Our dealers keep asking for a crop-spraying drone that a grower can carry to the field in his own pickup, and I'd like us to build it. It's a six-rotor sprayer with a 17 litre tank. It has to carry 20 kg, because some customers spray liquid fertiliser. Plan on 2,000 a year. Packed up, it has to stand between the wheel arches of a pickup bed, which are 1.1 m apart, take no more than 1.3 m of the bed's length and stay under 0.7 m high. With its battery in and the tank empty it may weigh 25 kg, so that two people can lift it. One person in gloves should get it ready to fly without tools.

It must run on the pack that the dealers already stock: 12 cells, 44.4 V, 22 Ah, 200 x 130 x 91 mm, 5.6 kg. One charge has to spray out one full tank, in nine minutes or less. It should survive a level landing at twice its full weight. It lives in dust, dew and its own spray, and gets hosed down afterwards. The dealers do the repairs, so a broken blade or a dead motor has to come off with ordinary hand tools.

I want the factory cost under $2,500 without the battery. We're plastics moulders with a small machine shop. None of our moulds can form a full screw thread, and final assembly is a handful of people at benches with hand tools, so don't count on fixtures that cost more than the drone.

**Design reasoning**

**What six rotors have to lift**

I budget 22 kg ready to fly with an empty tank. With 20 kg of liquid that makes 42 kg, or 412 N, so each rotor holds 69 N in hover. I size each for 135 N on a full pack, about twice that, for gusts and for stopping a descent.

Propeller size sets both the frame and the flight time. A 762 mm propeller needs about 540 W of ideal power at 69 N. With losses I allow 5,300 W for all six, or 120 A. The pack holds 44.4 V x 22 Ah = 977 Wh, which is 11 minutes at full weight. A 610 mm propeller would shrink the frame, but power rises with 762/610, to 6,600 W. That leaves under 9 minutes from full to flat, with no reserve. I take 762 mm.

Neighbouring motors on a hexagon stand as far apart as each stands from the centre. At 822 mm, the blade tips pass with 60 mm between them.

**Getting 1.7 m into a pickup**

Over its motor pods the open frame measures 2 x (822 + 46) = 1,736 mm, so the arms must fold. Folding them down loses: with the hinge 385 mm out, the arm and pod need 437 + 46 = 483 mm below an axis that stands 475 mm above the ground, so the legs would have to grow, and the nozzles under the side pods would swing in toward the skids. Folding sideways works. Each arm swings 114 degrees about a vertical bolt 30 mm beside its tube, and its motor ends 500 mm from the centre, just beyond the next hinge. A clip on that hinge catches the tube. The price is that the arms must be opened in turn, because each pod has to pass its neighbour.

Even turned crosswise, a rigid propeller would reach 629 mm from the centre and cross its neighbours, so each blade pivots on a pin and lies back along the arm in a foam holder.

**A fold that locks by hand**

At full thrust the fold carries 135 N x 0.437 m = 59 N m. A bolt with a locking pin would send all of it through one lug. I estimate 74 MPa there for 100 N on an unlocked arm, so full thrust would come close to what filled nylon bears.

Instead, the two hinge halves form a round, and a fluted collar slides 25 mm along the arm, then turns three times on a 5 mm pitch thread until its cone wedges them together. The inner half's tongue then carries the moment: 59 N m over about 1,980 mm3 is 30 MPa at full thrust, and half that in hover. The cone leans 4.6 degrees, so friction should hold it, but vibration and creep are untested; if it backs off, it needs a catch, which isn't in the model yet.

Machined aluminium hinges would be stronger, but 12,000 pairs a year would eat the cost target. These are moulded in PA6-GF30. Each half carries only part of the thread, which a mould can form. The collar's full internal thread is cut on the lathe.

**Arms and the body that holds them**

Outboard of the fold I buy 35 x 32 mm carbon tube. Through its rivet holes it sees at most 44 N m over about 1,110 mm3, or 40 MPa. Inboard, carbon would cost more and take no threads, so I use an eight-sided 6063 extrusion, 40 mm across flats, with thick lands inside for M3 screws. Through its last screw hole it sees about 90 N m over 1,900 mm3, near 50 MPa.

The body is one PA6-GF30 moulding. Six closed sockets would need six slides in the mould. I split each socket into four bands that lie under and over the tube in turn, so the mould only opens and shuts.

**Motor pods**

Each rotor is driven directly by a bought stator and magnet ring rated at 2.5 N m, 5 N m peak. In hover it draws 5,300 / 6 = 883 W. At about 3,100 rpm and 85% efficiency that is 2.3 N m. Torque follows thrust, so 135 N asks about 4.5 N m. Both are estimates within about a tenth of the ratings, so thrust and winding heat must be measured before release.

Two 6901 bearings, 23 mm apart, carry the shaft, and the upper one takes the thrust. The pod base, clamp cap and lid are die-cast A380, machined where they need accuracy; the lid is also the speed controller's heat sink. The bell is turned from 6061, with slots that draw air through the windings.

Blades are moulded PA6-GF30. I estimate 63 g each and a pull of 2.05 kN at 4,330 rpm. The pin is held at both ends, in a die-cast hub and its top plate.

**Tank, battery and legs**

The tank is rotationally moulded HDPE, 3.2 mm thick. A blow mould costs too much for 2,000 a year. Its underside falls 10.5 degrees toward the outlet. Since the mould forms no thread, both necks are turned and spin-welded on.

The tank hangs from clamps on the legs by four bolts. Each bolt tightens against an aluminium sleeve, so the polyethylene feels only the squeeze of a rubber washer. The battery lies in a saddle on top, under the body, and slides out to the rear.

Legs and skids are 20 x 1.5 mm 6061 tube. A level landing at twice full weight puts 206 N on each leg on average. At the edge of its seat, 142 mm inboard, that is 29 N m over 375 mm3, or 78 MPa. The yield, near 275, leaves room even if the front legs took it all, at 156 MPa.

**Liquid**

Liquid runs from a strainer through a flow meter to a bought 5 L/min diaphragm pump, then in 12, 8 and 6 mm hose to nozzles under the two side and two rear pods. Four size 015 fan nozzles pass about 2.4 L/min of water at 3 bar, and 2.2 L/min of fertiliser at 1.18 kg/L. A tank takes 7.8 minutes.

**Wiring**

Two 6 AWG leads with an anti-spark plug feed a heavy copper board in the cover under the body's well. From there each arm gets two 12 AWG leads, and from the flight controller a signal wire, inside its tubes, with slack for the fold. Pump, meter and radar plug in under the body, each with its own pin count.

**Building and mending it**

Benches build the tank, pods and propellers as separate units. The body gets its board, leg seats, inner arms and lower shell; then come legs, tank, skids, outer arms, pods, nozzles, electronics, canopy, hoses and propellers. A blade comes off after two M5 bolts. A pod comes off after four M3 screws, but its leads must be unplugged in the body and drawn out through the arm.

**Check against the brief**

- 17 litres, 20 kg: not shown. The tank holds an estimated 17.2 L, which is 20 kg only with fertiliser; water gives 17 kg. Shrinkage could take the spare 0.2 L, so fill the first moulding and correct the mould if it's short; the lift waits for the thrust measurement.
- Packed size: met with the drone turned crosswise: 0.98 m between the arches' 1.1, 1.09 m of the bed's 1.3, and 628 mm high over the antennas against 700.
- 25 kg empty: met on estimates only. The budget is 22 kg, and the finished pieces may add up to nearly 24 kg, so weigh the first one and lighten it if it's over 25.
- The dealers' pack: to be tested. The tray and straps are cut to its size, but its protection board is still unproved.
- One tank per charge, within nine minutes: 7.8 minutes of spraying against 11 of hover at full weight; to be tested in flight.
- Level landing at twice full weight: to be tested. The leg tubes hold; the nylon leg seats and the inserts in the body need a drop test. A nose-first landing at that load bends the skid ends to about 235 MPa, close to yield.
- No tools, in gloves: to be tested. The six foam holders come off loose.
- Spray and washing: to be tested. Electronics are sealed or covered, but the motors are open for cooling; their bearings must be ordered with seals, which the model doesn't specify yet.
- Hand-tool repairs: met, though the pod's leads make a motor a slow job.
- $2,500: not costed. Moulded hinges, a body mould without slides and carbon only outboard serve it. Price the parts list before tooling.
- Bench assembly: not shown. Spin-welding the necks and bonding the magnets need fixtures, still to be designed and priced against the drone's cost.

Other weak spots: the blade root needs a spin test, and its gust and gyroscopic loads must still be worked out. The main plug is the only isolator, and the main line has no fuse, since one could stop the rotors in flight. So the pack's own protection board must cut a dead short, yet pass the 6 x 60 = 360 A that the rotors can draw for seconds; both must be proved on the dealers' pack before release.

design.py (build123d, millimetres) builds the pieces and their assembly, and ends with product, the parts list, where each made piece names the folder of its shop programs. Its other words: bodies: what moves as one, the first standing still; joins: how the copies of a body hold; joints: a tree, each at 0 in the pose drawn; stops: copies that meet at the end of a range; followers: pushed along until they touch; cables: drawn only; order: each copy with the way it comes from, and how far; show: about six seconds of the product at work; limbs: a latch, tab or flap that bends as part of its piece; carries: the load of its use; yearly: how many are made in a year; spec: the ratings, loads, sizes and flows of such a product; drives: what moves each axis; tools: tool points with their payload; balances: it walks, flies, swims or balances. Part 1 of 5:

FILE: design.py
"""Folding six-rotor crop sprayer with a 17 litre tank, standing folded. The nose is at -x."""

import functools
import math

from build123d import *


# Skeleton
ARMS = range(1, 7)  # 1 is the front right arm; they count anticlockwise, and odd rotors turn anticlockwise
FIRST_ARM = 150
ARM_Z = 475
MOTOR_R = 822
HINGE_R = 385
PIVOT_Y = 30  # the fold's bolt stands this far beside the tube
FOLD = 114
REACH = MOTOR_R - HINGE_R
SPRAY_ARMS = (3, 4, 5, 6)
DRAFT = 0.6
LEAD_IN = 0.8  # at the mouth of a moulded bore

# Shell; heights count from the arms' axis
SHELL_WALL = 2.2
SHELL_DRAFT = 2
SHELL_FLAT_R, SHELL_FLAT_HALF = 179, 41
SHELL_STEP_R, SHELL_STEP_HALF = 165, 57
SHELL_END_X, SHELL_END_HALF = 188, 28
SHELL_KNEE, SHELL_FLOOR, SHELL_FLOOR_SCALE = -31, -53, 0.8
ROOT_NOTCH, WINDOW_D = 55, 16
# x, height of the crown, its half width, its step, height of the wings
DOME = [(-200, 17, 22, 1.5, 12), (-160, 47, 31, 4, 24), (-100, 69, 46, 6, 25), (-30, 80, 57, 7, 26), (40, 79, 56, 7, 26), (105, 65, 46, 6, 25), (160, 44, 34, 4, 26), (200, 20, 26, 1.5, 16)]
DOME_HALF = 200
ANTENNAS, ANTENNA_SEAT, ANTENNA_BOSS = [(66, -82), (66, 82)], 61, 9
CANOPY_SCREW_Z = 8
CANOPY_SCREW_ASIDE = 8

# Body
BODY_H = 28
BODY_FACE = 166
BODY_WALL, BODY_RIM = 3, 4
FACET_R = SHELL_STEP_R * math.cos(math.radians(30)) + SHELL_STEP_HALF / 2
BODY_FACET = FACET_R - SHELL_WALL
RIB = 1.7
WELL = 66
SOCKET_FLOOR, SOCKET_HALF, CABLE_WAY = 70, 23.5, 30
BANDS, BAND, SHUT_OFF = range(4), 24, 3  # a socket's bands lie under and over its tube in turn; the mould's cores meet at that angle
SECTOR_RIBS = (110, 140)
LEG_SECTORS, END_SECTORS = (60, 120, 240, 300), (0, 180)
ROOT_SCREWS = [(SOCKET_FLOOR + (n + 0.5) * BAND, 1 if n % 2 else -1) for n in BANDS]  # one in each band: its radius, and from above or below
WEEPS, WEEP_D = [(101, 22), (124, 38), (151, 24)], 3  # in the floor of each cell of a leg's sector
PAD_X = BODY_FACET + 0.5
SHELL_SCREWS = [(sx * 45, sy * 147) for sx in (-1, 1) for sy in (-1, 1)]
COVER_SCREW_R = 86
COVER_DEPTH, COVER_FLOOR, COVER_FLANGE = 26, 2, 2.5
SEAL_W, SEAL_INSET, SEAL_T, SEAL_GAP, SEAL_RIB = 4, 3.2, 3, 2, 1.3  # the canopy's foam, squeezed by a third
WELL_SEAL_T, WELL_SEAL_GAP = 2, 1.3
MAIN_GLANDS, MAIN_GLAND = [(-16, 12), (16, 12)], (16, 19, 23)  # thread, flats, height
TAIL_GLANDS, TAIL_GLAND = [(-24, -17), (0, -27), (24, -17)], (12, 15, 21)  # for radar, flow meter and pump
GLAND_PITCH, GLAND_THREAD, GLAND_NUT, GLAND_PLAY = 1.5, 7, 5, 0.3
BOARD_Z, BOARD_T, BOARD_HALF, BATTERY_LEAD_HOLE = -42, 2, 61, 6
BOARD_SCREWS = [(sx * 30, sy * 52) for sx in (-1, 1) for sy in (-1, 1)]
MOTOR_SOCKET_R, XT60_PITCH, TAP_X, TAP_Y = 44, 7.2, 49, 5
HUB_PLUG, SIGNAL_PLUG = (-18, -7), (1, -7)
PLATE_T = 2.5
MAIN_LEAD_D, MOTOR_LEAD_D, PHASE_LEAD_D, TAIL_D, LOOM_D = 8, 4.2, 3.5, 4, 9.5  # 6, 12 and 14 AWG; sheathed leads; an arm's braided sleeve

# Arms; x counts from the meeting face of the fold
INNER_AF, INNER_CORNER = 40, 8
INNER_WALL, INNER_LAND, INNER_LAND_W = 1.4, 4.5, 6
SIZED_AF, SEAT_AF, SEAT_DIAGONAL = 39.6, 39.8, 40.5  # the ends are milled on their four screwed flats; the seats bear there, and clear the other four
ROOT_CAP_AT, ROOT_CAP_LENGTH, ROOT_CAP_D = 173, 12, 57
ROOT_CAP_WALL, ROOT_CAP_GRIP, BUNG_T, BUNG_GRIP = 1.8, 0.3, 8, 0.5
SLEEVE_D, SLEEVE_LENGTH, SLEEVE_FLOOR, SLEEVE_PAD = 48, 63, 4.5, 24.3
SLEEVE_SCREWS = (-51, -23)
INNER_LENGTH = HINGE_R - SLEEVE_FLOOR - SOCKET_FLOOR
EAR_LOW, EAR_TOP, EAR_FLOOR, EAR_RIB = 21.5, 30.5, 3.5, 2
PIVOT_HOLE, PIVOT_BUSH_D, PIVOT_FLANGE, PIVOT_FLANGE_T = 5.1, 7, 10, 1
EAR = [(-12, -13), (0, -13), (0, 12), (8, 21), (8, 33.5), (3.5, 38), (-15, 38), (-23, 20), (-12, 3)]
EAR_FAN, EAR_WEBS = (175, 208, 238, 262), [(-8.5, 34), (-16, 29)]  # ribs from the pivot; x and reach of the webs between the ears
HAUNCH_BACK, HAUNCH_Y, HAUNCH_WALL = -20, 16, 3.6
KNUCKLE_D, KNUCKLE_T, KNUCKLE_WALL, KNUCKLE_FILLET = 11.4, 11, 4, 2
BARREL_D, BARREL_LENGTH, BARREL_FLOOR = 41, 117, 50
TONGUE_IN, TONGUE_OUT, TONGUE_TIP, TONGUE_CONE, TONGUE_LENGTH = BARREL_D / 2 + 0.02, 23.3, 22, 37, 53  # it lies on the barrel
THREAD_D, THREAD_PITCH, THREAD_FIRST, THREAD_TURNS = 50, 5, 16, 3
THREAD_CREST, THREAD_FLANK, THREAD_PLAY, THREAD_RELIEF = 1.4, 30, 0.25, 6
COLLAR_AT, COLLAR_LOCKED, COLLAR_LENGTH, COLLAR_THREAD, COLLAR_FLUTES = 55, 15, 50, 23, 24
COLLAR_CONE, COLLAR_GRIP, COLLAR_PLAY = 46, 0.03, 0.2  # its cone runs 8 past the tips, and is drawn into them; 4 of travel are left to take up 0.65 across
RIVET_D, RIVET_HEAD, RIVET_HOLE, RIVET_SEAT = 3.2, 6.7, 3.3, 20.1  # blind rivets, ISO 15983
RIVET_X = COLLAR_AT + COLLAR_LENGTH + RIVET_HEAD / 2 + 0.05  # their heads stop the loose collar
TUBE_D = 35
TUBE_WALL, TUBE_SHORT = 1.5, 52  # the tube ends this short of the motor's axis
TUBE_LENGTH = REACH - TUBE_SHORT - BARREL_FLOOR
CLIP_LUG, CLIP_LUG_HALF, CLIP_FORK, CLIP_T, CLIP_JAW, CLIP_PLAY = (-8, -31), 12, 18, 16, 2.7, 0.15
CLIP_LIPS = 32  # each jaw gives 1.5, with 60 N, which holds an arm's weight on a frame laid on its side
CLIP_ANGLE = FOLD - 150  # square to the neighbour's folded tube
HOLDER_X, HOLDER_T, HOLDER_HALF, HOLDER_TOP, HOLDER_FOOT = 135, 20, 49, 79, -27
HOLDER_OFF = 52  # along the tube, until the blades' tips are out of it

# Pod; the motor's axis is z, the tube comes from -x
POD_R, POD_TOP, POD_BOTTOM, POD_WALL = 46, 5, -21, 3
SPLIT = 0.6  # half the gap of the clamp
CLAMP_END, CLAMP_R, CLAMP_EAR, CLAMP_FLANGE = -98, 20.8, 27.6, 5
CLAMP_SCREWS = [(x, s * 23.8) for x in (-91, -80) for s in (-1, 1)]
DOWEL_X, DOWEL_Z, DOWEL_D, DOWEL_LENGTH = -85.5, -23.3, 4, 8  # it stands in a hole of the tube, and sets the pod upright
POST_D, POST_FLAT, POST_FOOT, POST_TOP, POST_LIP = 32, 15, -4, 30, 21  # the flat clocks the stator
BEARING_D, BEARING_W, BEARING_LOW, BEARING_HIGH, SHAFT_D = 24, 6, -0.5, 22.5, 12  # 6901
BEARING_SEAT = BEARING_D - 0.01  # M7
BORE_GROOVE, SHAFT_GROOVE = 25.2, 11.5  # DIN 472 and DIN 471
CLIP_SPACER, SHAFT_END = 2.5, -6  # the turning circlip lies clear below the standing one
STATOR_D, STATOR_Z, STATOR_H, TEETH, MAGNETS = 81, 11, 20, 36, 40
BELL_D, RING_ID, RING_LOW, RING_HIGH, BELL_TOP = 90, 86, 7, 36, 41.5
VENT_LOW, VENT_HIGH = 36.8, 39.3  # the slot round the bell, where its fan blows out
VENT_R, FAN_SLOTS, FAN_SLOT_W, FAN_FROM, FAN_TO = 37, 12, 10, 25, 35
PILOT_D, PILOT_SEAT = 15, BELL_TOP - 1.5
HUB_SCREWS = [(sx * 11, sy * 11) for sx in (-1, 1) for sy in (-1, 1)]
LEAD_HOLE_Z, LEAD_HOLE_D, PHASE_HOLE, PHASE_HOLE_D, LAMP_HOLE_X = -8, 14, (0, 29), 12, -50
PHASE_LEADS, PHASE_SQUEEZE = [(2.8, 0), (-1.4, 2.4), (-1.4, -2.4)], 0.4  # each has a tight hole of its own in the grommet
POD_WEEPS, POD_WEEP_D = [(-38, 0), (38, 0)], 2  # in the lid, round the controller
POD_SCREW_R, GASKET_T, GASKET_GAP, LID_T, LID_PAD, LID_FIN, LID_STOP_D = 40.8, 1, 0.8, 2.2, 5.5, 5, 5.2
LID_Z = POD_BOTTOM - GASKET_GAP
MOUNT_SCREWS = [(0, -13), (0, 13)]

# Propeller
PROP_R, BLADE_PIVOT, HUB_BOLT, BLADE_TOE = 381, 40, 21.5, 3
HUB_FLANGE, HUB_SEAT, WASHER_T, BLADE_ROOT_T, BLADE_ROOT_R = 3, 7, 1.6, 10.6, 13
SPRING_BORE, SPRING_CORD, SPRING_GROOVE, SPRING_GAP = 13, 2, (2.6, 1.4), 0.2  # an O-ring, squeezed by a fifth in its groove, gives each blade its friction
BLADE_PIN, BLADE_PIN_LENGTH, BLADE_PIN_PLAY = 6, 26, 0.03  # ISO 8734, borne at both ends
BUSH_D, BUSH_PRESS, BUSH_LENGTH = 8, 0.05, 10  # a wrapped bush, in a reamed seat of the blade
HUB_H = HUB_SEAT + 2 * WASHER_T + BLADE_ROOT_T + SPRING_GAP
BLADE_Z = BELL_TOP + HUB_SEAT + WASHER_T + BLADE_ROOT_T / 2
HUB_PLATE_T, HUB_PLATE_W = 8, 16  # a key passes it to the hub's screws
BLADE_EDGE, BLADE_DRAFT = 0.9, 1
BLADE_RISE = 2  # the aerofoil lies this far above the eye, so that its pull works against its lift
# distance from the pivot, leading edge, trailing edge, pitch angle, thickness, thickness of the edges, rise
BLADE_NECK = [(5, 11.5, -11.5, 0, 10.2, 9, 0), (18, 13.5, -13.5, 5, 10.3, 7.5, 0.1 * BLADE_RISE), (38, 15, -19, 15, 8.8, 3, 0.5 * BLADE_RISE), (66, 18, -29, 23, 6, 1.2, BLADE_RISE)]
AEROFOIL = [(98, 22, -38, 23, 4.5), (140, 21, -34, 18, 4), (200, 17, -27, 12, 3.4), (270, 13, -20, 9, 2.6), (318, 9, -14, 7.5, 2.1), (PROP_R - BLADE_PIVOT, 2, -10, 7, 1.6)]
BLADE = BLADE_NECK + [(*row, BLADE_EDGE, BLADE_RISE) for row in AEROFOIL]
NECK_SLOTS = [((8.5, 7, 1.5), (60, 8, 4.5)), ((8.5, 0, 1.5), (60, 0.5, 1.5)), ((8.5, -7, 1), (52, -7.5, -2))]  # the ends of their floors; they core the neck out to four ribs underneath
CORING_W, EYE_GROOVE_R, EYE_GROOVE_ARC, EYE_FLOOR = 2.6, 8.7, 224, 4  # the eye is cored out from above, under the hub plate

# Drop rods
ROD_D, ROD_WALL, ROD_LENGTH, MOUNT_FLANGE, MOUNT_DEPTH = 14, 1.5, 184, 5, 20
NOZZLE_BOLT_Z = 8

# Landing gear
LEG_D, LEG_WALL, LEG_X, LEG_LEAN = 20, 1.5, 65, 20.5
SKID_Y, SKID_Z, SKID_LENGTH, SLEEVE_FOAM_D, SLEEVE_FOAM_FROM = 268, 20, 600, 40, 92
SKID_TUBE, SLEEVE_FOAM_WALL, SLEEVE_FOAM_LENGTH = SKID_LENGTH - 6, (SLEEVE_FOAM_D - LEG_D) / 2 + 0.25, SKID_LENGTH / 2 - SLEEVE_FOAM_FROM
LEG_COS, LEG_TAN = math.cos(math.radians(LEG_LEAN)), math.tan(math.radians(LEG_LEAN))
LEG_SPAN = (ARM_Z - BODY_H - SKID_Z) / LEG_COS  # along the leg, from the skid's axis to the body
LEG_TOP_Y = SKID_Y - (ARM_Z - BODY_H - SKID_Z) * LEG_TAN
SEAT_FLANGE, SEAT_FLOOR, SEAT_LENGTH, SEAT_BOLT, SEAT_PITCH = 5, 18, 50, 40, 18
LEG_SLEEVE_D, LEG_BORE, SLIT = 26, 20.1, 1.5
TEE_HALF, TEE_FLOOR, TEE_TOP, TEE_BOLT_Z, TEE_EAR_Z = 17, 17, 44, 13.5, 36
EAR_BOLT, EAR_TIP, EAR_HALF, EAR_LOBE, TEE_PAD, SEAT_PAD = 16.5, 21, 5, 5.3, 13.3, 13.9
LEG_LENGTH = LEG_SPAN - SEAT_FLOOR - TEE_FLOOR
TANK_CLAMP_BOLTS, TANK_CLAMP_H, TANK_LUG_T, TANK_RIB, NUT_ROOM = (5, 19), 26, 4, 2.2, 10.3
PLUG_HOLDER_AT, PLUG_HOLDER_H, PLUG_HOLDER_HALF, PLUG_Y, PLUG_SIZE = 339, 46, 11, -26, (18, 40)
PLUG_POLES, LEAD_SLOT = 20, MAIN_LEAD_D + 1  # the soldered leads drop in through the slot

# Tank: its corners, before the edges are rounded outward; half of them, the rest are mirrored
TANK_WALL = 3.2
TANK_ROUND = 14
TANK_NOSE_Z, TANK_BELT_Z = 254, 196
SUMP, HEEL = (-70, 42, 101.5), (148, 100, 142)
BROW, SHOULDER = (-165, 106, 288), (126, 138, 281)
SNOUT, HIPS = (-289, 14, 271), [(-122, 144, 163), (143, 146, 170)]
TANK = [(-292, 14, TANK_NOSE_Z), (-277, 42, TANK_NOSE_Z), (-122, 158, TANK_BELT_Z), (144, 158, TANK_BELT_Z), (181, 108, TANK_BELT_Z),
        SNOUT, (-274, 42, 271), BROW, (-122, *SHOULDER[1:]), SHOULDER, (157, 98, 276),
        *HIPS, (-120, *SUMP[1:]), SUMP, HEEL]
REAR_PANEL = [(187, 76, TANK_BELT_Z), (178, 74, 228), (168, 54, 258), (156, 66, 147), (100, 80, TANK_BELT_Z)]
# Hollows on the right side, mirrored to the left: the cheek, the bay between the legs, the rear corner
DENT_ROUND = 5
DENTS = [[(-240, 94, 272), (-196, 103, 262), (-168, 140, 244), (-240, 140, 260), (-246, 88, 320), (-196, 99, 320), (-158, 138, 320)],
         [(-14, 161, 240), (14, 161, 240), (-21, 144, 310), (21, 144, 310), (-31, 190, 310), (31, 190, 310), (-22, 190, 228), (22, 190, 228)],
         [(161, 148, 222), (173, 131, 222), (138, 132, 310), (150, 115, 310), (180, 172, 210), (203, 141, 210), (160, 160, 310), (184, 127, 310)]]
NOTCH_Z, NOTCH_HALF = 287, 21  # across the shoulders
CHANNELS, CHANNEL_HALF, CHANNEL_DEPTH = [(-24, -18), (26, 170)], 14, 5  # in the underside
FILLER_X, FILLER_D, FILLER_DECK, FILLER_TOP = -248, 100, 286, 315
OUTLET_X, OUTLET_D, OUTLET_END, OUTLET_DECK = -92, 36, 70, 85
FILLER_PITCH, OUTLET_PITCH, VENT_D, VENT_PITCH, VENT_THREAD = 4, 2, 12, 1.5, 12
SADDLE_Z, SADDLE_X, SADDLE_HALF = 264, -138, 84
LEDGE_Z, TANK_BOLT_Y, TANK_BOLT_SEAT, DIMPLE = 215, 148, 181, 48
NICHE_Z, RADAR_SCREWS = 174, [(-204, -18), (-204, 18)]
TRAY_SCREWS, THUMB_SCREW = [(x, s * 45) for x in (-122, 112) for s in (-1, 1)], (138, 0)
SHOULDER_INSERTS, FLOOR_INSERTS = [(x, s * 110) for x in (-100, 104) for s in (-1, 1)], [(x, s * 16) for x in (-45, 3) for s in (-1, 1)]  # spare
FLANK_INSERTS, BROW_INSERT, REAR_INSERTS = [(-24, 138), (24, 138), (0, 88), (48, 88), (-60, 64)], (-174, 64), (248, 208)  # spare, on each side; the heights of those on the rear panel
TRAY_HOLE, RAIL_HOLE = 7.5, 4.5  # under washers; they take up the scatter in the tank's shrinkage
TANK_TUBE, TANK_SLEEVE_D, SLEEVE_HEAD, SLEEVE_THREAD = 8.3, 8, (10, 4), 16  # the sleeve bears the bolt's whole preload
CUSHION_D, CUSHION_T, CUSHION_GAP = 18, 2, 1.6  # a rubber washer, squeezed by a fifth
TRAY_WASHER_T, TANK_WASHER_T = 1.6, 2  # DIN 7349, thick enough to bridge those holes
RAIL_Y, RAIL_T, RAIL_SCREWS, RAIL_POSTS, PUMP_Z = 36, 10, (56, 106), (78, 138), 63
INSERT_AF, INSERT_DEPTH, INSERT_THREAD = 8, 11, 9  # blind M4 inserts, flush with the tank
TRAY_Z, TRAY_T, TRAY_SCREW = SADDLE_Z + 1.6, 2, 12
PAD_SIZE = (196, 126, 1)
PACK_Z = TRAY_Z + TRAY_T + PAD_SIZE[2]
BATTERY_X, BATTERY_SIZE, STRAPS = -13, (200, 130, 91), (-72, 52)
STRAP_W, STRAP_T, TRAY_SLOTS = 25, 1.2, (*STRAPS, sum(STRAPS) / 2)
CAP_SEAT, CAP_WALL, CAP_R, CAP_RIM = FILLER_TOP + 1.7, 2.5, 61, 298
CAP_GASKET_T = 2
CAP_TOP = CAP_SEAT + CAP_WALL + 1.5
TETHER_T, TETHER_W, TETHER_BEND, TETHER_RUN, TETHER_SCREW = 2, 12, 17, 72, -64
TETHER_EYE, TETHER_HOLE, TETHER_END = 14, 8.3, 5
RING_LIP, RING_GROOVE, RING_GROOVE_D = 0.6, (21.2, 23.7), 97.6  # the groove counts from the filler's mouth
RING_LUG_Z = CAP_TOP - 2 * TETHER_BEND
BRACKET_T, BRACKET_W, BRACKET_BEND, BRACKET_ANGLE, BRACKET_BACK, BRACKET_FOLD, BRACKET_LEG, RADAR_HOLES = 2.5, 54, 2.5, 65, 7, -7, 52, [(40, -20), (40, 20)]
BRACKET_CORNER, BRACKET_NOTCH = 5, (11, 4)  # at the end of its leg: half the width of the notch, and its depth
PUCK_R, PUCK_LEAD = 232, -35
ROOT_TIE_R, ARM_TIE_X = PUCK_R + 8, 290

DRILL_POINT = 0.18  # of a 140 degree drill, in diameters
CUT = Mode.SUBTRACT
UP = (Align.CENTER, Align.CENTER, Align.MIN)
X, Y, Z = Vector(1, 0, 0), Vector(0, 1, 0), Vector(0, 0, 1)


def polar(r, angle, aside=0):
    a = math.radians(angle)
    return r * math.cos(a) - aside * math.sin(a), r * math.sin(a) + aside * math.cos(a)


def arm_angle(arm):
    return FIRST_ARM + 60 * (arm - 1)


def at_height(points, z):
    return [(x, y, z) for x, y in points]


def widened(d, depth, draft=DRAFT):
    return d + 2 * depth * math.tan(math.radians(draft))


def inset(points, by):
    """The corners of an anticlockwise outline whose sides are moved inward."""
    moved = []
    for a, b, c in zip(points[-1:] + points[:-1], points, points[1:] + points[:1]):
        m, n = (Z.cross(Vector(q) - Vector(p)).normalized() for p, q in ((a, b), (b, c)))
        corner = Vector(b) + (m + n) * (by / (1 + m.dot(n)))
        moved.append((corner.X, corner.Y))
    return moved


def outline(points, plane=Plane.XY, radius=0):
    clockwise = sum(a[0] * b[1] - a[1] * b[0] for a, b in zip(points, points[1:] + points[:1])) < 0
    with BuildSketch(plane) as flat:
        Polygon(*(points[::-1] if clockwise else points), align=None)
        if radius:
            fillet(flat.vertices(), radius)
    return flat.sketch


def octagon(across, plane, radius=0):
    return outline([polar(across / 2 / math.cos(math.pi / 8), 22.5 + 45 * k) for k in range(8)], plane, radius)


def hexagon(half):
    return [polar(half / math.cos(math.pi / 6), 60 * k) for k in range(6)]


def rectangle(x0, x1, y0, y1):
    return [(x0, y0), (x1, y0), (x1, y1), (x0, y1)]


def both_sides(points):
    return points + [(x, -y) for x, y in points[::-1] if y]


def downward(z):
    """A sketch plane that looks down; its y is the piece's -y."""
    return Plane((0, 0, z), x_dir=X, z_dir=-Z)


def rods(spots, along, length, d, d_end=None, mode=Mode.ADD):
    """Bosses, pins or holes: cylinders or cones that start at the spots."""
    with Locations(*[Plane(at, z_dir=along) for at in spots]):
        if d_end is None:
            Cylinder(d / 2, length, align=UP, mode=mode)
        else:
            Cone(d / 2, d_end / 2, length, align=UP, mode=mode)


def bosses(spots, along, length, d, draft=1):
    rods(spots, along, length, d, widened(d, -length, draft))


def holes(spots, along, length, d):
    rods(spots, along, length, d, mode=CUT)


def tapped(spots, along, d, core, thread, depth):
    """Blind tapped holes with the drill's point."""
    holes(spots, along, thread, d)
    holes(spots, along, depth, core)
    rods([Vector(at) + along * depth for at in spots], along, DRILL_POINT * core, core, 0, CUT)


def thread_bore(at, along, depth, d, core=None):
    """A thread with its relief, at the major diameter; or with core, as it is moulded for threading."""
    rods([at], along, depth, core or d, widened(core, -depth) if core else None, CUT)


def lead_in(at, way, d):
    """The chamfer at the mouth of a bore that runs from there along way."""
    return Solid.make_cone(d / 2 + LEAD_IN, d / 2 - LEAD_IN, 2 * LEAD_IN, Plane(at, z_dir=way))


def turned(profile, at=(0, 0, 0), mode=Mode.ADD):
    """Revolves (radius, z) about an upright axis."""
    revolve(outline(profile, Plane(at, x_dir=X, z_dir=-Y)), Axis(at, Z), mode=mode)


def swollen(core, radius):
    return offset(core, radius, kind=Kind.ARC, mode=Mode.PRIVATE)


def hull(half):
    """The convex solid through these corners and their mirror images."""
    return ConvexPolyhedron([(x, s * y, z) for x, y, z in half for s in (-1, 1)], mode=Mode.PRIVATE)


# ---------------------------------------------------------------- body and shell

SHELL_RING = [polar(r, a, v) for a in range(30, 360, 60) for r, v in ((SHELL_STEP_R, -SHELL_STEP_HALF), (SHELL_FLAT_R, -SHELL_FLAT_HALF), (SHELL_FLAT_R, SHELL_FLAT_HALF), (SHELL_STEP_R, SHELL_STEP_HALF))]
SHELL_PLAN = [(math.copysign(SHELL_END_X, x), math.copysign(SHELL_END_HALF, y)) if abs(y) < 40 else (x, y) for x, y in SHELL_RING]
BODY_CORNER = 2 * (BODY_FACET - BODY_FACE * math.cos(math.radians(30)))
BODY_PLAN = [polar(BODY_FACE, a, s * BODY_CORNER) for a in range(30, 360, 60) for s in (-1, 1)]
COVER_SCREWS = [polar(COVER_SCREW_R, a) for a in LEG_SECTORS]  # four columns: the well cover below, the electronics plate above
LEGS = [(sx * LEG_X, sy) for sy in (-1, 1) for sx in (-1, 1)]
SEAT_SCREWS = [(sx * SEAT_PITCH, sy * SEAT_PITCH) for sx in (-1, 1) for sy in (-1, 1)]
LEG_SCREWS = [(x + u, side * LEG_TOP_Y + v) for x, side in LEGS for u, v in SEAT_SCREWS]
# Square to the canopy's skirt, pointing out of it
CANOPY_SCREWS = [Rot(0, 0, a) * Pos(FACET_R, CANOPY_SCREW_ASIDE * (1 if a % 180 > 90 else -1)) * Rot(0, -SHELL_DRAFT, 0) * Pos(0, 0, CANOPY_SCREW_Z) * Rot(0, 90, 0) for a in LEG_SECTORS]


def cells(plane, angles):
    """The pockets between the ribs of the body's sectors."""
    with BuildSketch() as one:
        add(outline([(2 * SOCKET_HALF, 0), polar(200, -30, SOCKET_HALF), polar(200, 30, -SOCKET_HALF)]))
        add(outline(inset(BODY_PLAN, BODY_RIM)), mode=Mode.INTERSECT)
        add(outline(hexagon(WELL + BODY_WALL)), mode=CUT)
        Rectangle(400, RIB, mode=CUT)
        with Locations(*[(r, 0) for r in SECTOR_RIBS]):
            Rectangle(RIB, 200, mode=CUT)
    return [plane * Rot(0, 0, a) * face for a in angles for face in one.faces()]


def tube_seat(x, way, depth):
    """The room for an inner tube, from its mouth at x; it bears on four ribs under the screws, which have no draft."""
    mouth, across = Plane((x, 0, 0), x_dir=Y, z_dir=way), widened(SEAT_DIAGONAL, depth)
    with BuildPart() as seat:
        extrude(octagon(across, mouth, INNER_CORNER + 0.8), depth, taper=DRAFT)
        extrude(octagon(across + LEAD_IN, mouth, INNER_CORNER + 0.8 + LEAD_IN / 2), LEAD_IN, taper=45)
        with Locations(mouth), PolarLocations(SEAT_AF / 2, 4):
            rib = outline([(2, 2), (0, 7), (0, depth), (2, depth)], Plane.XZ)
            add(extrude(rib, 3, both=True, mode=Mode.PRIVATE), mode=CUT)
    return seat.part


def trough(plane, half, radius=0):
    """A section of the room for an inner tube, open upward; its slanted faces stand clear."""
    flat, top = (half + (SEAT_DIAGONAL - SEAT_AF) / 2) * math.sqrt(2) - half, BODY_H + 4
    side = [(flat, -half), (half, -flat), (widened(2 * half, top + flat) / 2, top)]
    with BuildSketch(plane) as section:
        Polygon(*side, *[(-y, z) for y, z in side[::-1]], align=None)
        if radius:
            fillet(section.vertices().sort_by(Axis.Y)[:4], radius)
    return section.sketch


def socket_window(n):
    """The room for the tube in one band of a socket, with a lead-in; it is open on the side where that band has no wall."""
    inner, outer = SOCKET_FLOOR + n * BAND, SOCKET_FLOOR + (n + 1) * BAND
    lean = lambda z, angle=SHUT_OFF: z * math.tan(math.radians(angle))
    back = lambda z: (inner - (lean(z) if n else lean(z + INNER_AF / 2, DRAFT)), z)
    front = lambda z: (outer + lean(z) + (2 if n == BANDS[-1] else 0), z)
    with BuildPart() as window:
        extrude(trough(Plane.YZ.offset(inner - 3), SEAT_AF / 2, INNER_CORNER), BAND + 8)
        extrude(trough(Plane.YZ.offset(outer - 3.5), SEAT_AF / 2 - 1), 7.5, taper=-30)
        extrude(outline([back(-BODY_H), front(-BODY_H), front(BODY_H + 1), back(BODY_H + 1)], Plane.XZ), INNER_AF, both=True, mode=Mode.INTERSECT)
        if n % 2:
            mirror(about=Plane.XY, mode=Mode.REPLACE)
    return window.part


def socket_pockets(n):
    """Behind the wall of one band: two pockets, and the seat of its screw."""
    r, way = ROOT_SCREWS[n]
    rib = RIB + BODY_H * math.tan(math.radians(SHUT_OFF))
    inner, outer = r - BAND / 2 + rib if n else WELL + BODY_WALL, r + BAND / 2 - (BODY_RIM if n == BANDS[-1] else rib)
    with BuildPart() as pockets:
        with BuildSketch(Plane((0, 0, way * BODY_H), x_dir=X, z_dir=Z * -way)):
            add(outline(rectangle(inner, outer, 2.4 - SOCKET_HALF, SOCKET_HALF - 2.4)))
            Rectangle(400, RIB, mode=CUT)
            with Locations((r, 0)):
                Circle(5.5, mode=CUT)
        extrude(amount=BODY_H - 8, taper=DRAFT)
        rods([(r, 0, way * SOCKET_HALF)], Z * way, BODY_H - SOCKET_HALF, 7, 7.2)
        extrude(octagon(2 * SOCKET_HALF, Plane.YZ), BODY_FACE, mode=CUT)
        rods([(r, 0, 0)], Z * way, SOCKET_HALF, 3.4)
    return pockets.part


def cable_notch():
    """From the well into a socket."""
    r = CABLE_WAY / 2
    with BuildPart() as notch:
        rods([(WELL - 2, 0, 0)], X, SOCKET_FLOOR - WELL + 3, CABLE_WAY)
        extrude(outline([(-r, 0), (r, 0), (r + 0.5, BODY_H), (-r - 0.5, BODY_H)], Plane.YZ.offset(WELL - 2)), SOCKET_FLOOR - WELL + 3)
    return notch.part


def socket_room():
    """All that is hollow in one socket."""
    with BuildPart() as room:
        add([cable_notch(), *map(socket_window, BANDS), *map(socket_pockets, BANDS)])
    return room.part


def make_body(moulded=False):
    """One moulding. Its sockets are half bands in turn, in place of six slanted slides"""
    socket = socket_room()
    with BuildPart() as body:
        extrude(outline(BODY_PLAN), BODY_H, taper=SHELL_DRAFT)
        extrude(outline(hexagon(WELL), downward(BODY_H)), BODY_H, taper=1, mode=CUT)
        mirror(about=Plane.XY)
        deep = 2 * BODY_H - BODY_WALL
        extrude(cells(downward(BODY_H), LEG_SECTORS), deep, taper=DRAFT, mode=CUT)  # floors for the leg seats
        extrude(cells(Plane.XY.offset(-BODY_H), END_SECTORS), deep, taper=DRAFT, mode=CUT)  # pads for the electronics
        bosses(at_height(COVER_SCREWS, 2 - BODY_H), Z, 2 * BODY_H - 2, 8.6, DRAFT)
        for way in (1, -1):
            holes(at_height(COVER_SCREWS, way * BODY_H), Z * -way, 6.5, 4)
            rods(at_height(COVER_SCREWS, way * BODY_H), Z * -way, BODY_H - 1, 3.9, 3.3, CUT)
        bosses(at_height(LEG_SCREWS, 2 - BODY_H), Z, 9, 10)
        holes(at_height(LEG_SCREWS, -BODY_H), Z, 8.5, 5)
        bosses(at_height(SHELL_SCREWS, 2 - BODY_H), Z, 7, 8.6)
        holes(at_height(SHELL_SCREWS, -BODY_H), Z, 6.5, 4)
        holes(at_height([polar(r, a, s * aside) for a in LEG_SECTORS for r, aside in WEEPS for s in (-1, 1)], -BODY_H), Z, BODY_WALL, WEEP_D)
        with Locations((PAD_X - 1, 0), (1 - PAD_X, 0)):
            Box(2, 24, 18)  # for camera and lamp
        with Locations((BODY_FACET - 7, 0, BODY_H), (7 - BODY_FACET, 0, BODY_H)):
            Box(14, 4.2, 3.6, mode=CUT)  # their leads pass under the seal
        with Locations(Rot(0, 0, FIRST_ARM) * Pos(BODY_FACE - 2, PUCK_LEAD, BODY_H)):
            Box(8, 6.4, 6, mode=CUT)  # and so do the puck's
        if not moulded:
            with Locations(*[at * Pos(0, 0, -SHELL_WALL - 3) for at in CANOPY_SCREWS]):
                Cylinder(2, 8, mode=CUT)
        with PolarLocations(0, len(ARMS), FIRST_ARM):
            add(socket, mode=CUT)
    return body.part


def make_canopy_seal():
    """Sticks on the body's rim"""
    with BuildPart() as seal:
        with BuildSketch():
            add(outline(inset(BODY_PLAN, SEAL_INSET - SEAL_W / 2)))
            add(outline(inset(BODY_PLAN, SEAL_INSET + SEAL_W / 2)), mode=CUT)
        extrude(amount=SEAL_T)
    return seal.part


def sealing_rib():
    """Hangs in the canopy and presses its seal."""
    foot = Plane.XY.offset(BODY_H + SEAL_GAP)
    with BuildPart() as rib:
        extrude(outline(inset(BODY_PLAN, SEAL_INSET - SEAL_RIB / 2), foot), 40, taper=-DRAFT)
        extrude(outline(inset(BODY_PLAN, SEAL_INSET + SEAL_RIB / 2), foot), 40, taper=DRAFT, mode=CUT)
        add(dome(SHELL_WALL / 2), mode=Mode.INTERSECT)
    return rib.part


def dome(drop):
    """The canopy's top: a raised crown and two stepped wings, lowered by a wall for the inside."""
    sections = []
    for k, (x, crown, half, step, wing) in enumerate(DOME):
        before, after = DOME[max(k - 1, 0)], DOME[min(k + 1, len(DOME) - 1)]
        down = drop * math.hypot(1.03, (after[1] - before[1]) / (after[0] - before[0]))
        top = lambda y, rise: (y, wing + (crown - 1.6 * step - wing) * (1 - (y / DOME_HALF) ** 2) + rise * step - down)
        marks = [(half, 1.6), (half + 12, 0.6), (2 * half + 8, 0.6), (2 * half + 18, 0), (DOME_HALF, 0)]
        marks = [(-y, rise) for y, rise in marks[::-1]] + marks
        with BuildSketch(Plane.YZ.offset(x)) as section:
            with BuildLine():
                for (a, low), (b, high) in zip(marks, marks[1:]):
                    if low == high:
                        Spline(top(a, low), top((a + b) / 2, low), top(b, low))
                    else:
                        Line(top(a, low), top(b, high))
                Polyline(top(DOME_HALF, 0), (DOME_HALF, -20), (-DOME_HALF, -20), top(-DOME_HALF, 0))
            make_face()
        sections.append(section.sketch.face())
    return loft(sections, mode=Mode.PRIVATE)


def canopy_form(wall):
    below = 1 if wall else 0
    with BuildPart() as form:
        extrude(outline(inset(SHELL_PLAN, wall - below * math.tan(math.radians(SHELL_DRAFT))), Plane.XY.offset(-below)), 90, taper=SHELL_DRAFT)
        add(dome(wall), mode=Mode.INTERSECT)
    return form.part


# Half of each opening lies in the canopy, half in the lower shell: arms, camera and lamp, the puck's lead
SEAM_NOTCHES = ([((*polar(SHELL_FLAT_R - 6, arm_angle(k)), 0), (*polar(1, arm_angle(k)), 0), ROOT_NOTCH) for k in ARMS] + [((s * (SHELL_END_X - 6), 0, 0), X * s, WINDOW_D) for s in (-1, 1)]
                + [((*polar(SHELL_FLAT_R - 6, FIRST_ARM, PUCK_LEAD), 0), (*polar(1, FIRST_ARM), 0), 6)])


def seam_notches():
    for at, way, d in SEAM_NOTCHES:
        holes([at], way, 12, d)


def make_canopy(moulded=False):
    with BuildPart() as canopy:
        add(canopy_form(0))
        add(canopy_form(SHELL_WALL), mode=CUT)
        add(sealing_rib())
        bosses(at_height(ANTENNAS, ANTENNA_SEAT - 4), Z, 4, 13.4, 2)
        bosses(at_height(ANTENNAS, ANTENNA_SEAT - 4), -Z, ANTENNA_BOSS - 4, 13.4, 2)
        holes(at_height(ANTENNAS, ANTENNA_SEAT - ANTENNA_BOSS), Z, 20, 6.2)
        seam_notches()
        if not moulded:
            with Locations(*CANOPY_SCREWS):
                Cylinder(1.7, 8, mode=CUT)
    return canopy.part


def pan_form(wall):
    below = 1 if wall else 0
    lean = math.tan(math.radians(SHELL_DRAFT))
    knee = inset(SHELL_PLAN, wall - SHELL_KNEE * lean)
    with BuildPart() as form:
        loft([outline(inset(SHELL_PLAN, wall - below * lean), Plane.XY.offset(below)), outline(knee, Plane.XY.offset(SHELL_KNEE + wall / 2)),
              outline([(x * (SHELL_FLOOR_SCALE + wall / 300), y * (SHELL_FLOOR_SCALE + wall / 300)) for x, y in knee], Plane.XY.offset(SHELL_FLOOR + wall))], ruled=True)
        if wall:
            rods(at_height(SHELL_SCREWS, SHELL_FLOOR), Z, -SHELL_FLOOR - BODY_H - SHELL_WALL + wall, 9 + 2 * wall, 8 + 2 * wall, CUT)
    return form.part


def make_lower_shell():
    with BuildPart() as shell:
        add(pan_form(0))
        add(pan_form(SHELL_WALL), mode=CUT)
        rods(at_height(SHELL_SCREWS, SHELL_FLOOR), Z, -SHELL_FLOOR - BODY_H - SHELL_WALL, 9, 8, CUT)
        holes(at_height(SHELL_SCREWS, SHELL_FLOOR), Z, -SHELL_FLOOR, 3.4)
        holes(at_height([polar(r, arm_angle(k)) for k in ARMS for r, way in ROOT_SCREWS if way < 0], SHELL_FLOOR), Z, -SHELL_FLOOR, 7)  # drains, and a way in to the arms' screws
        with BuildSketch(Plane.XY.offset(SHELL_FLOOR - 1)):
            add(outline(hexagon(WELL + 7), radius=8))
            with Locations(*COVER_SCREWS):
                Circle(9)
            with Locations(*[(x, side * (LEG_TOP_Y + 14)) for x, side in LEGS]):
                SlotOverall(46, 34, rotation=90)
        extrude(amount=30, mode=CUT)
        seam_notches()
    return shell.part


def make_well_cover():
    """Hangs under the well and carries the distribution board; z = 0 is the body's underside, on which four pads stop."""
    face = downward(-WELL_SEAL_GAP)
    with BuildPart() as cover:
        with BuildSketch(face):
            add(outline(hexagon(WELL + 5), radius=8))
            for x, y in COVER_SCREWS:
                with Locations((0.95 * x, 0.95 * y)):
                    SlotOverall(21, 12, rotation=math.degrees(math.atan2(y, x)))
        extrude(amount=COVER_FLANGE)
        bosses(at_height(COVER_SCREWS, -WELL_SEAL_GAP), Z, WELL_SEAL_GAP, 8.6, 3)
        extrude(outline(hexagon(WELL + 2), face, 8), COVER_DEPTH - WELL_SEAL_GAP, taper=2)
        extrude(outline(hexagon(WELL), face, 6), COVER_DEPTH - WELL_SEAL_GAP - COVER_FLOOR, taper=2, mode=CUT)
        bosses(at_height(BOARD_SCREWS, COVER_FLOOR - COVER_DEPTH), Z, BOARD_Z + BODY_H + COVER_DEPTH - COVER_FLOOR, 7.4)
        holes(at_height(BOARD_SCREWS, BOARD_Z + BODY_H), -Z, 9.5, 4)
        holes(at_height(COVER_SCREWS, 0), -Z, WELL_SEAL_GAP + COVER_FLANGE, 3.4)
        holes(at_height(MAIN_GLANDS, -COVER_DEPTH), Z, COVER_FLOOR, MAIN_GLAND[0] + GLAND_PLAY)
        holes(at_height(TAIL_GLANDS, -COVER_DEPTH), Z, COVER_FLOOR, TAIL_GLAND[0] + GLAND_PLAY)
    return cover.part


def make_well_seal():
    with BuildPart() as seal:
        with BuildSketch():
            add(outline(hexagon(WELL + SEAL_W), radius=7))
            add(outline(hexagon(WELL), radius=3), mode=CUT)
        extrude(amount=WELL_SEAL_T)
    return seal.part


def make_distribution_board():
    with BuildPart() as board:
        extrude(outline(hexagon(BOARD_HALF), radius=6), BOARD_T)
        holes(at_height(BOARD_SCREWS, 0), Z, BOARD_T, 3.2)
        holes(at_height([polar(MOTOR_SOCKET_R, arm_angle(k), s * XT60_PITCH / 2) for k in ARMS for s in (-1, 1)], 0), Z, BOARD_T, 4.5)
        holes(at_height(MAIN_GLANDS, 0), Z, BOARD_T, BATTERY_LEAD_HOLE)
    return board.part


def make_electronics_plate():
    half = [(38, 58), (50, 70), (50, 81)]
    with BuildPart() as plate:
        extrude(outline(both_sides([(-x, y) for x, y in half] + half[::-1]), radius=5), PLATE_T)
        holes(at_height(COVER_SCREWS, 0), Z, PLATE_T, 3.4)
    return plate.part


# ---------------------------------------------------------------- arms

SIDES = [Y, Z, -Y, -Z]
INNER_HOLES = [(X * (r - SOCKET_FLOOR), Z * way) for r, way in ROOT_SCREWS] + [(X * (HINGE_R + x - SOCKET_FLOOR), way) for x in SLEEVE_SCREWS for way in SIDES]
SIZED_ENDS = [(0, BODY_FACE + 2 - SOCKET_FLOOR), (HINGE_R - SLEEVE_LENGTH - SOCKET_FLOOR, INNER_LENGTH)]
# How far the neighbour's folded tube lies from the clip's bolt
CLIP_REACH = (Rot(0, 0, -CLIP_ANGLE) * Pos(-HINGE_R - CLIP_LUG[0], -CLIP_LUG[1]) * Rot(0, 0, -60) * Pos(HINGE_R, PIVOT_Y) * Rot(0, 0, FOLD) * Pos(0, -PIVOT_Y)).position.X


def inner_section():
    """Four lands inside give the screws one and a half diameters of thread."""
    with BuildSketch() as section:
        add(octagon(INNER_AF, Plane.XY, INNER_CORNER))
        add(octagon(INNER_AF - 2 * INNER_WALL, Plane.XY, INNER_CORNER - INNER_WALL), mode=CUT)
        with PolarLocations(INNER_AF / 2 - (INNER_LAND + 1) / 2, 4):
            Rectangle(INNER_LAND - 1, INNER_LAND_W)
    return section.sketch


def make_inner_tube():
    with BuildPart() as tube:
        extrude(Plane.YZ * inner_section(), INNER_LENGTH)
        for start, end in SIZED_ENDS:
            with BuildSketch(Plane.YZ.offset(start)):
                Rectangle(2 * INNER_AF, 2 * INNER_AF)
                Rectangle(SIZED_AF, SIZED_AF, mode=CUT)
            extrude(amount=end - start, mode=CUT)
        with Locations(*[Plane(at, z_dir=way) for at, way in INNER_HOLES]):
            Cylinder(1.5, INNER_AF, align=UP, mode=CUT)  # M3
    return tube.part


def make_bung():
    """Shuts the inner tube round its leads, and holds them there"""
    with BuildPart() as bung:
        with BuildSketch():
            add(octagon(INNER_AF - 2 * (INNER_WALL - BUNG_GRIP), Plane.XY, INNER_CORNER - INNER_WALL))
            with PolarLocations(INNER_AF / 2, 4):
                Rectangle(2 * (INNER_LAND - BUNG_GRIP), INNER_LAND_W - BUNG_GRIP, mode=CUT)
            Circle(LOOM_D / 2, mode=CUT)
        extrude(amount=BUNG_T)
    return bung.part


def flutes(count, radius, width, length):
    with PolarLocations(radius, count):
        Cone(width / 2, width / 2 - 0.025 * length, length, align=UP)


def make_root_cap():
    """A rubber boot: it grips the tube, and canopy and lower shell close on its skirt."""
    neck, skirt, rim = SHELL_FLAT_R + 0.2 - ROOT_CAP_AT, ROOT_NOTCH / 2 + ROOT_CAP_GRIP, ROOT_CAP_D / 2
    bore = INNER_AF - ROOT_CAP_GRIP
    with BuildPart() as cap:
        turned([(0, 0), (skirt - 0.1, 0), (skirt + 0.1, neck), (rim, neck), (rim - 0.2, ROOT_CAP_LENGTH - 2), (rim - 2, ROOT_CAP_LENGTH), (0, ROOT_CAP_LENGTH)])
        with Locations((0, 0, neck)):
            flutes(36, rim - 0.3, 2.4, ROOT_CAP_LENGTH - neck - 2)
        with BuildSketch():
            Circle(skirt - ROOT_CAP_WALL)
            add(octagon(bore + 2 * ROOT_CAP_WALL, Plane.XY, INNER_CORNER + ROOT_CAP_WALL), mode=CUT)
        extrude(amount=ROOT_CAP_LENGTH - 3, taper=1.5, mode=CUT)
        extrude(octagon(bore, Plane.XY, INNER_CORNER), ROOT_CAP_LENGTH, taper=1, mode=CUT)
    return cap.part


def half_round(profile, side):
    """Half of a body of revolution about x, on that side of the fold."""
    with BuildPart() as half:
        revolve(outline(profile, Plane.XZ), Axis.X)
        split(bisect_by=Plane((0, side * 0.3, 0), z_dir=Y * side))
    return half.part


def thread_ridge(crest, root, width, turns):
    """A right-hand ridge about z, between two radii and so wide at its crest. It starts on +x, at z = 0."""
    foot = width / 2 + (crest - root) * math.tan(math.radians(THREAD_FLANK))
    section = outline([(root, -foot), (crest, -width / 2), (crest, width / 2), (root, foot)], Plane.XZ)
    return sweep(section, Edge.make_helix(THREAD_PITCH, turns * THREAD_PITCH, crest), is_frenet=True, mode=Mode.PRIVATE)


def half_thread(side):
    """This half's share of the helix that the collar screws onto."""
    with BuildPart() as ridge:
        add(thread_ridge(THREAD_D / 2 - 0.15, TONGUE_OUT - 0.3, THREAD_CREST, 0.5))
        split(bisect_by=Plane((0, 0.3, 0), z_dir=Y))
    with BuildPart() as thread:
        with Locations(*[Pos(THREAD_FIRST + THREAD_PITCH * (k + (side < 0) / 2), 0, 0) * Rot(0, 90, 0) * Rot(0, 0, 180 * (side < 0)) for k in range(THREAD_TURNS)]):
            add(ridge.part)
    return thread.part

def ear_pockets():
    """Between the ribs of an ear; over the sleeve they go down to its wall."""
    with BuildPart() as pockets:
        with BuildSketch(Plane.XY.offset(EAR_TOP)):
            add(outline(inset(EAR, 2.6), radius=0.8))
            with Locations((0, PIVOT_Y)):
                Circle(PIVOT_FLANGE / 2 + 2, mode=CUT)
                for angle in EAR_FAN:
                    Rectangle(60, EAR_RIB, rotation=angle, mode=CUT)
            with Locations((0, 2)):
                Rectangle(40, EAR_RIB + 2, mode=CUT)
            add(outline(rectangle(-6, 20, PIVOT_Y, 50)), mode=CUT)
            add(outline(rectangle(3, 20, 0, 50)), mode=CUT)
        extrude(amount=EAR_LOW - 2 - EAR_TOP)
        extrude(outline(rectangle(-30, 20, HAUNCH_Y - HAUNCH_WALL, 50)), EAR_LOW + EAR_FLOOR, mode=CUT)
    return pockets.part


def make_inner_hinge():
    lug = Plane(Pos(*CLIP_LUG) * Rot(0, 0, CLIP_ANGLE))
    with BuildPart() as hinge:
        ear = outline(EAR, Plane.XY.offset(EAR_LOW), 2)
        extrude(ear, EAR_TOP - EAR_LOW, taper=1)
        extrude(outline([*EAR[:2], (0, HAUNCH_Y), (HAUNCH_BACK, HAUNCH_Y), (HAUNCH_BACK, 0)], Plane.XY.offset(EAR_LOW), 1), -6)  # the haunch carries the ear down to the sleeve
        for x, reach in EAR_WEBS:
            extrude(outline([(x - 1.5, HAUNCH_Y), (x + 1.5, HAUNCH_Y), (x + 1.2, reach), (x - 1.2, reach)]), EAR_LOW)
        (front, _), (back, reach) = EAR_WEBS
        extrude(outline([(HAUNCH_Y, 0), (reach, 0), (reach, 1), (HAUNCH_Y, 1.2)], Plane.YZ.offset(back)), front - back)
        add(ear_pockets(), mode=CUT)
        holes([(0, PIVOT_Y, EAR_TOP)], -Z, PIVOT_FLANGE_T, PIVOT_FLANGE + 0.2)
        extrude(outline([(-14, -1), (-5, -6), (6, -6), (6, 6), (-3, 12), (-14, 6)], lug, 3), CLIP_LUG_HALF, taper=DRAFT)
        extrude(outline([(-11.8, -0.3), (-4.6, 3.7), (-4.2, -3), (-1, -4.6), (4, -4.4), (-3, -9), (-11.8, -4.5)], Plane(lug.location * Pos(0, 0, CLIP_LUG_HALF) * Rot(180, 0, 0))), CLIP_LUG_HALF - 1.3, taper=1, mode=CUT)
        rods([CLIP_LUG], Z, CLIP_LUG_HALF, 4.2, 4.5, CUT)
        mirror(about=Plane.XY)
        rods([(-SLEEVE_LENGTH, 0, 0)], X, SLEEVE_LENGTH, SLEEVE_D)
        rods([(-SLEEVE_LENGTH, 0, 0)], X, 3, SLEEVE_D + 1.6)
        add(half_round([(0, TONGUE_IN), (TONGUE_LENGTH, TONGUE_IN), (TONGUE_LENGTH, TONGUE_TIP), (TONGUE_CONE, TONGUE_OUT), (KNUCKLE_T - 1, TONGUE_OUT), (0, SLEEVE_D / 2)], -1))
        add(half_thread(-1))
        for way in SIDES:
            rods([X * x for x in SLEEVE_SCREWS], way, SLEEVE_PAD, 7.5)
            holes([X * x for x in SLEEVE_SCREWS], way, SLEEVE_PAD, 3.4)
        for way in (Z, -Z):
            bosses([X * (sum(SLEEVE_SCREWS) / 2) + way * 22], way, 3.2, 14, 5)
        add(tube_seat(-SLEEVE_LENGTH, X, SLEEVE_LENGTH - SLEEVE_FLOOR), mode=CUT)
        rods([(-SLEEVE_FLOOR, 0, 0)], X, SLEEVE_FLOOR, CABLE_WAY + 4.2, CABLE_WAY + 4, CUT)
        holes([(0, PIVOT_Y, -EAR_TOP)], Z, 2 * EAR_TOP, PIVOT_BUSH_D)
    return hinge.part


def knuckle():
    """The outer half's lug: two webs from the pivot's boss, blended into the barrel."""
    high, front, r = EAR_LOW - 0.2, KNUCKLE_T, KNUCKLE_FILLET
    with BuildPart() as lug:
        with BuildSketch():
            with Locations((0, PIVOT_Y)):
                Circle(KNUCKLE_D / 2)
            add(outline([(0.2, 6), (front, 6), (front, PIVOT_Y - 4), (4.4, PIVOT_Y + 3.6), (0.2, PIVOT_Y)]))
        extrude(amount=high, taper=DRAFT)
        with BuildPart(mode=Mode.PRIVATE) as blend:
            revolve(outline([(front - 1, TONGUE_OUT - 1), (front + r, TONGUE_OUT - 1), (front + r, TONGUE_OUT), (front + 0.3 * r, TONGUE_OUT + 0.3 * r), (front - 1, TONGUE_OUT + r + 1.5)], Plane.XZ), Axis.X)
            extrude(outline(rectangle(0, 2 * front, 6, PIVOT_Y)), high, mode=Mode.INTERSECT)
        add(blend.part)
        with BuildPart(mode=Mode.PRIVATE) as pocket:
            with BuildSketch(downward(high)):
                add(outline(rectangle(0.2 + KNUCKLE_WALL, front - KNUCKLE_WALL, 3.5 - PIVOT_Y, -12), radius=1.1))
            extrude(amount=high - 1.5, taper=DRAFT)
            holes([(0, 0, 0)], X, front, 2 * TONGUE_OUT)
        add(pocket.part, mode=CUT)
        rods([(0, PIVOT_Y)], Z, EAR_LOW, 4.2, 4.8, CUT)
        mirror(about=Plane.XY)
    return lug.part


def make_outer_hinge(moulded=False):
    with BuildPart() as hinge:
        add(knuckle())
        rods([(0, 0, 0)], X, BARREL_LENGTH, BARREL_D)
        add(half_round([(0, 19), (TONGUE_LENGTH, 19), (TONGUE_LENGTH, TONGUE_TIP), (TONGUE_CONE, TONGUE_OUT), (0, TONGUE_OUT)], 1))
        add(half_thread(1))
        depth = BARREL_LENGTH - BARREL_FLOOR
        rods([(BARREL_FLOOR, 0, 0)], X, depth, TUBE_D + 0.1, widened(TUBE_D + 0.1, depth), CUT)
        rods([(0, 1, 0)], X, BARREL_FLOOR - 4, 36, 35, CUT)  # off centre, for even walls
        holes([(0, 0, 0)], X, BARREL_FLOOR, CABLE_WAY - 1)
        if not moulded:
            holes([(0, PIVOT_Y, -EAR_TOP)], Z, 2 * EAR_TOP, PIVOT_HOLE)
        add(lead_in((BARREL_LENGTH, 0, 0), -X, widened(TUBE_D + 0.1, depth)), mode=CUT)
        for way in (Z, -Z):
            holes([X * RIVET_X + way * RIVET_SEAT], way, 2, RIVET_HEAD + 0.8)
        holes([(RIVET_X, 0, -BARREL_D)], Z, 2 * BARREL_D, RIVET_HOLE)
    return hinge.part


COLLAR_BORE, GROOVE_D, GROOVE_TIP = 2 * (TONGUE_OUT + THREAD_PLAY), THREAD_D + 0.2, THREAD_CREST + 0.1


def make_collar(moulded=False):
    """Screwed home, its cone wedges the tongue onto the barrel. Its thread is cut on the lathe, in place of an unscrewing core"""
    cone = lambda z: TONGUE_OUT - COLLAR_GRIP + (TONGUE_TIP - TONGUE_OUT) * (z + COLLAR_LOCKED - TONGUE_CONE) / (TONGUE_LENGTH - TONGUE_CONE)
    guide = BARREL_D / 2 + COLLAR_PLAY
    with BuildPart() as collar:
        turned([(0, 0), (27.6, 0), (27.1, 30), (25.4, 37), (23.8, COLLAR_LENGTH - 1), (22.8, COLLAR_LENGTH), (0, COLLAR_LENGTH)])
        flutes(COLLAR_FLUTES, 26.7, 3.8, 29)
        turned([(0, COLLAR_THREAD), (cone(COLLAR_THREAD), COLLAR_THREAD), (cone(COLLAR_CONE), COLLAR_CONE), (guide + 0.1, COLLAR_CONE + 1), (guide, COLLAR_LENGTH), (0, COLLAR_LENGTH)], mode=CUT)
        rods([(0, 0, 0)], Z, COLLAR_THREAD, widened(COLLAR_BORE, COLLAR_THREAD), COLLAR_BORE, CUT)
        add(lead_in((0, 0, 0), Z, widened(COLLAR_BORE, COLLAR_THREAD)), mode=CUT)
        if not moulded:
            groove = thread_ridge(GROOVE_D / 2, TONGUE_OUT, GROOVE_TIP, 1)
            for k in range(-1, THREAD_TURNS):
                add(Pos(0, 0, THREAD_FIRST - COLLAR_LOCKED + k * THREAD_PITCH) * groove, mode=CUT)
            add(Pos(0, 0, THREAD_FIRST - COLLAR_LOCKED + THREAD_TURNS * THREAD_PITCH) * thread_ridge(GROOVE_D / 2, TONGUE_OUT, GROOVE_TIP, 0.6), mode=CUT)
            holes([(0, 0, COLLAR_THREAD)], -Z, THREAD_RELIEF, GROOVE_D + 0.2)
    return collar.part


def make_outer_tube():
    with BuildPart() as tube:
        rods([(0, 0, 0)], X, TUBE_LENGTH, TUBE_D)
        holes([(0, 0, 0)], X, TUBE_LENGTH, TUBE_D - 2 * TUBE_WALL)
        holes([(RIVET_X - BARREL_FLOOR, 0, -TUBE_D)], Z, 2 * TUBE_D, RIVET_HOLE)
        holes([(REACH + DOWEL_X - BARREL_FLOOR, 0, 0)], -Z, TUBE_D, DOWEL_D + 0.1)
        chamfer(tube.edges().filter_by(GeomType.CIRCLE).group_by(SortBy.RADIUS)[-1], 0.4)
    return tube.part


def make_arm_clip():
    """Lies flat: x toward the tube that it catches, y up."""
    r, jaw = TUBE_D / 2, TUBE_D / 2 + CLIP_PLAY + CLIP_JAW
    neck = both_sides([(-5.5, CLIP_FORK), (10, CLIP_FORK), (30, 14), (CLIP_REACH - 14, 13)])
    with BuildPart() as clip:
        with BuildSketch() as flat:
            add(outline(neck))
            with Locations((CLIP_REACH, 0)):
                Circle(jaw)
            add(outline(rectangle(CLIP_REACH + 8.4, CLIP_REACH + 30, -30, 30)), mode=CUT)
            add(outline(rectangle(CLIP_REACH, CLIP_REACH + 30, -CLIP_LIPS / 2, CLIP_LIPS / 2)), mode=CUT)
            for s in (-1, 1):  # the lead-ins
                add(outline([(CLIP_REACH + x, s * (CLIP_LIPS / 2 + y)) for x, y in ((6, 0), (8.5, 0), (17.5, 3.6), (16.6, 5.8), (8.6, 2.7), (6, 2.7))]))
            with Locations((CLIP_REACH + CLIP_PLAY, 0)):
                Circle(r + CLIP_PLAY, mode=CUT)
            add(outline(rectangle(-10, 6.05, -CLIP_LUG_HALF, CLIP_LUG_HALF)), mode=CUT)
        extrude(amount=CLIP_T / 2)
        with BuildSketch(downward(CLIP_T / 2)):
            add(outline(both_sides([(9, CLIP_FORK - 2.5), (30, 11.5), (CLIP_REACH - jaw, 10.8)])))
            with GridLocations(10, 1, 3, 1), Locations((29, 0)):
                Rectangle(1.6, 50, mode=CUT)
            with GridLocations(1, 9, 1, 2):
                Rectangle(120, 1.6, mode=CUT)
        extrude(amount=CLIP_T / 2 - 1.3, taper=1, mode=CUT)
        mirror(about=Plane.XY)
        holes([(0, -CLIP_FORK, 0)], Y, 2 * CLIP_FORK, 4.2)
    return clip.part


def make_blade_holder():
    """Lies flat: y up, the tube at the origin."""
    slot = BLADE_PIVOT - (REACH - HOLDER_X) * math.tan(math.radians(BLADE_TOE))
    with BuildPart() as holder:
        with BuildSketch() as flat:
            half = [(15, HOLDER_FOOT), (HOLDER_HALF - 8, HOLDER_FOOT), (HOLDER_HALF, 30), (HOLDER_HALF, HOLDER_TOP), (HOLDER_HALF - 18, HOLDER_TOP), (14, HOLDER_TOP - 5)]
            add(outline(half + [(-x, y) for x, y in half[::-1]], radius=8))
            Circle(TUBE_D / 2 - 0.3, mode=CUT)
            add(outline([(-17, HOLDER_FOOT - 1), (17, HOLDER_FOOT - 1), (14, -8), (-14, -8)]), mode=CUT)
        extrude(amount=HOLDER_T / 2, taper=1.5)
        with BuildSketch(downward(HOLDER_T / 2)):
            with Locations((-slot, -BLADE_Z - BLADE_RISE), (slot, -BLADE_Z - BLADE_RISE)):
                SlotOverall(35, 9)
            with Locations((0, -33)):
                Circle(7)
        extrude(amount=HOLDER_T / 2, taper=3, mode=CUT)
        mirror(about=Plane.XY)
    return holder.part


# ---------------------------------------------------------------- pods and propellers

POD_SCREWS = [polar(POD_SCREW_R, 45 + 90 * k) for k in range(4)]
POD_THREAD, POD_DRILLED = 6.5, 9
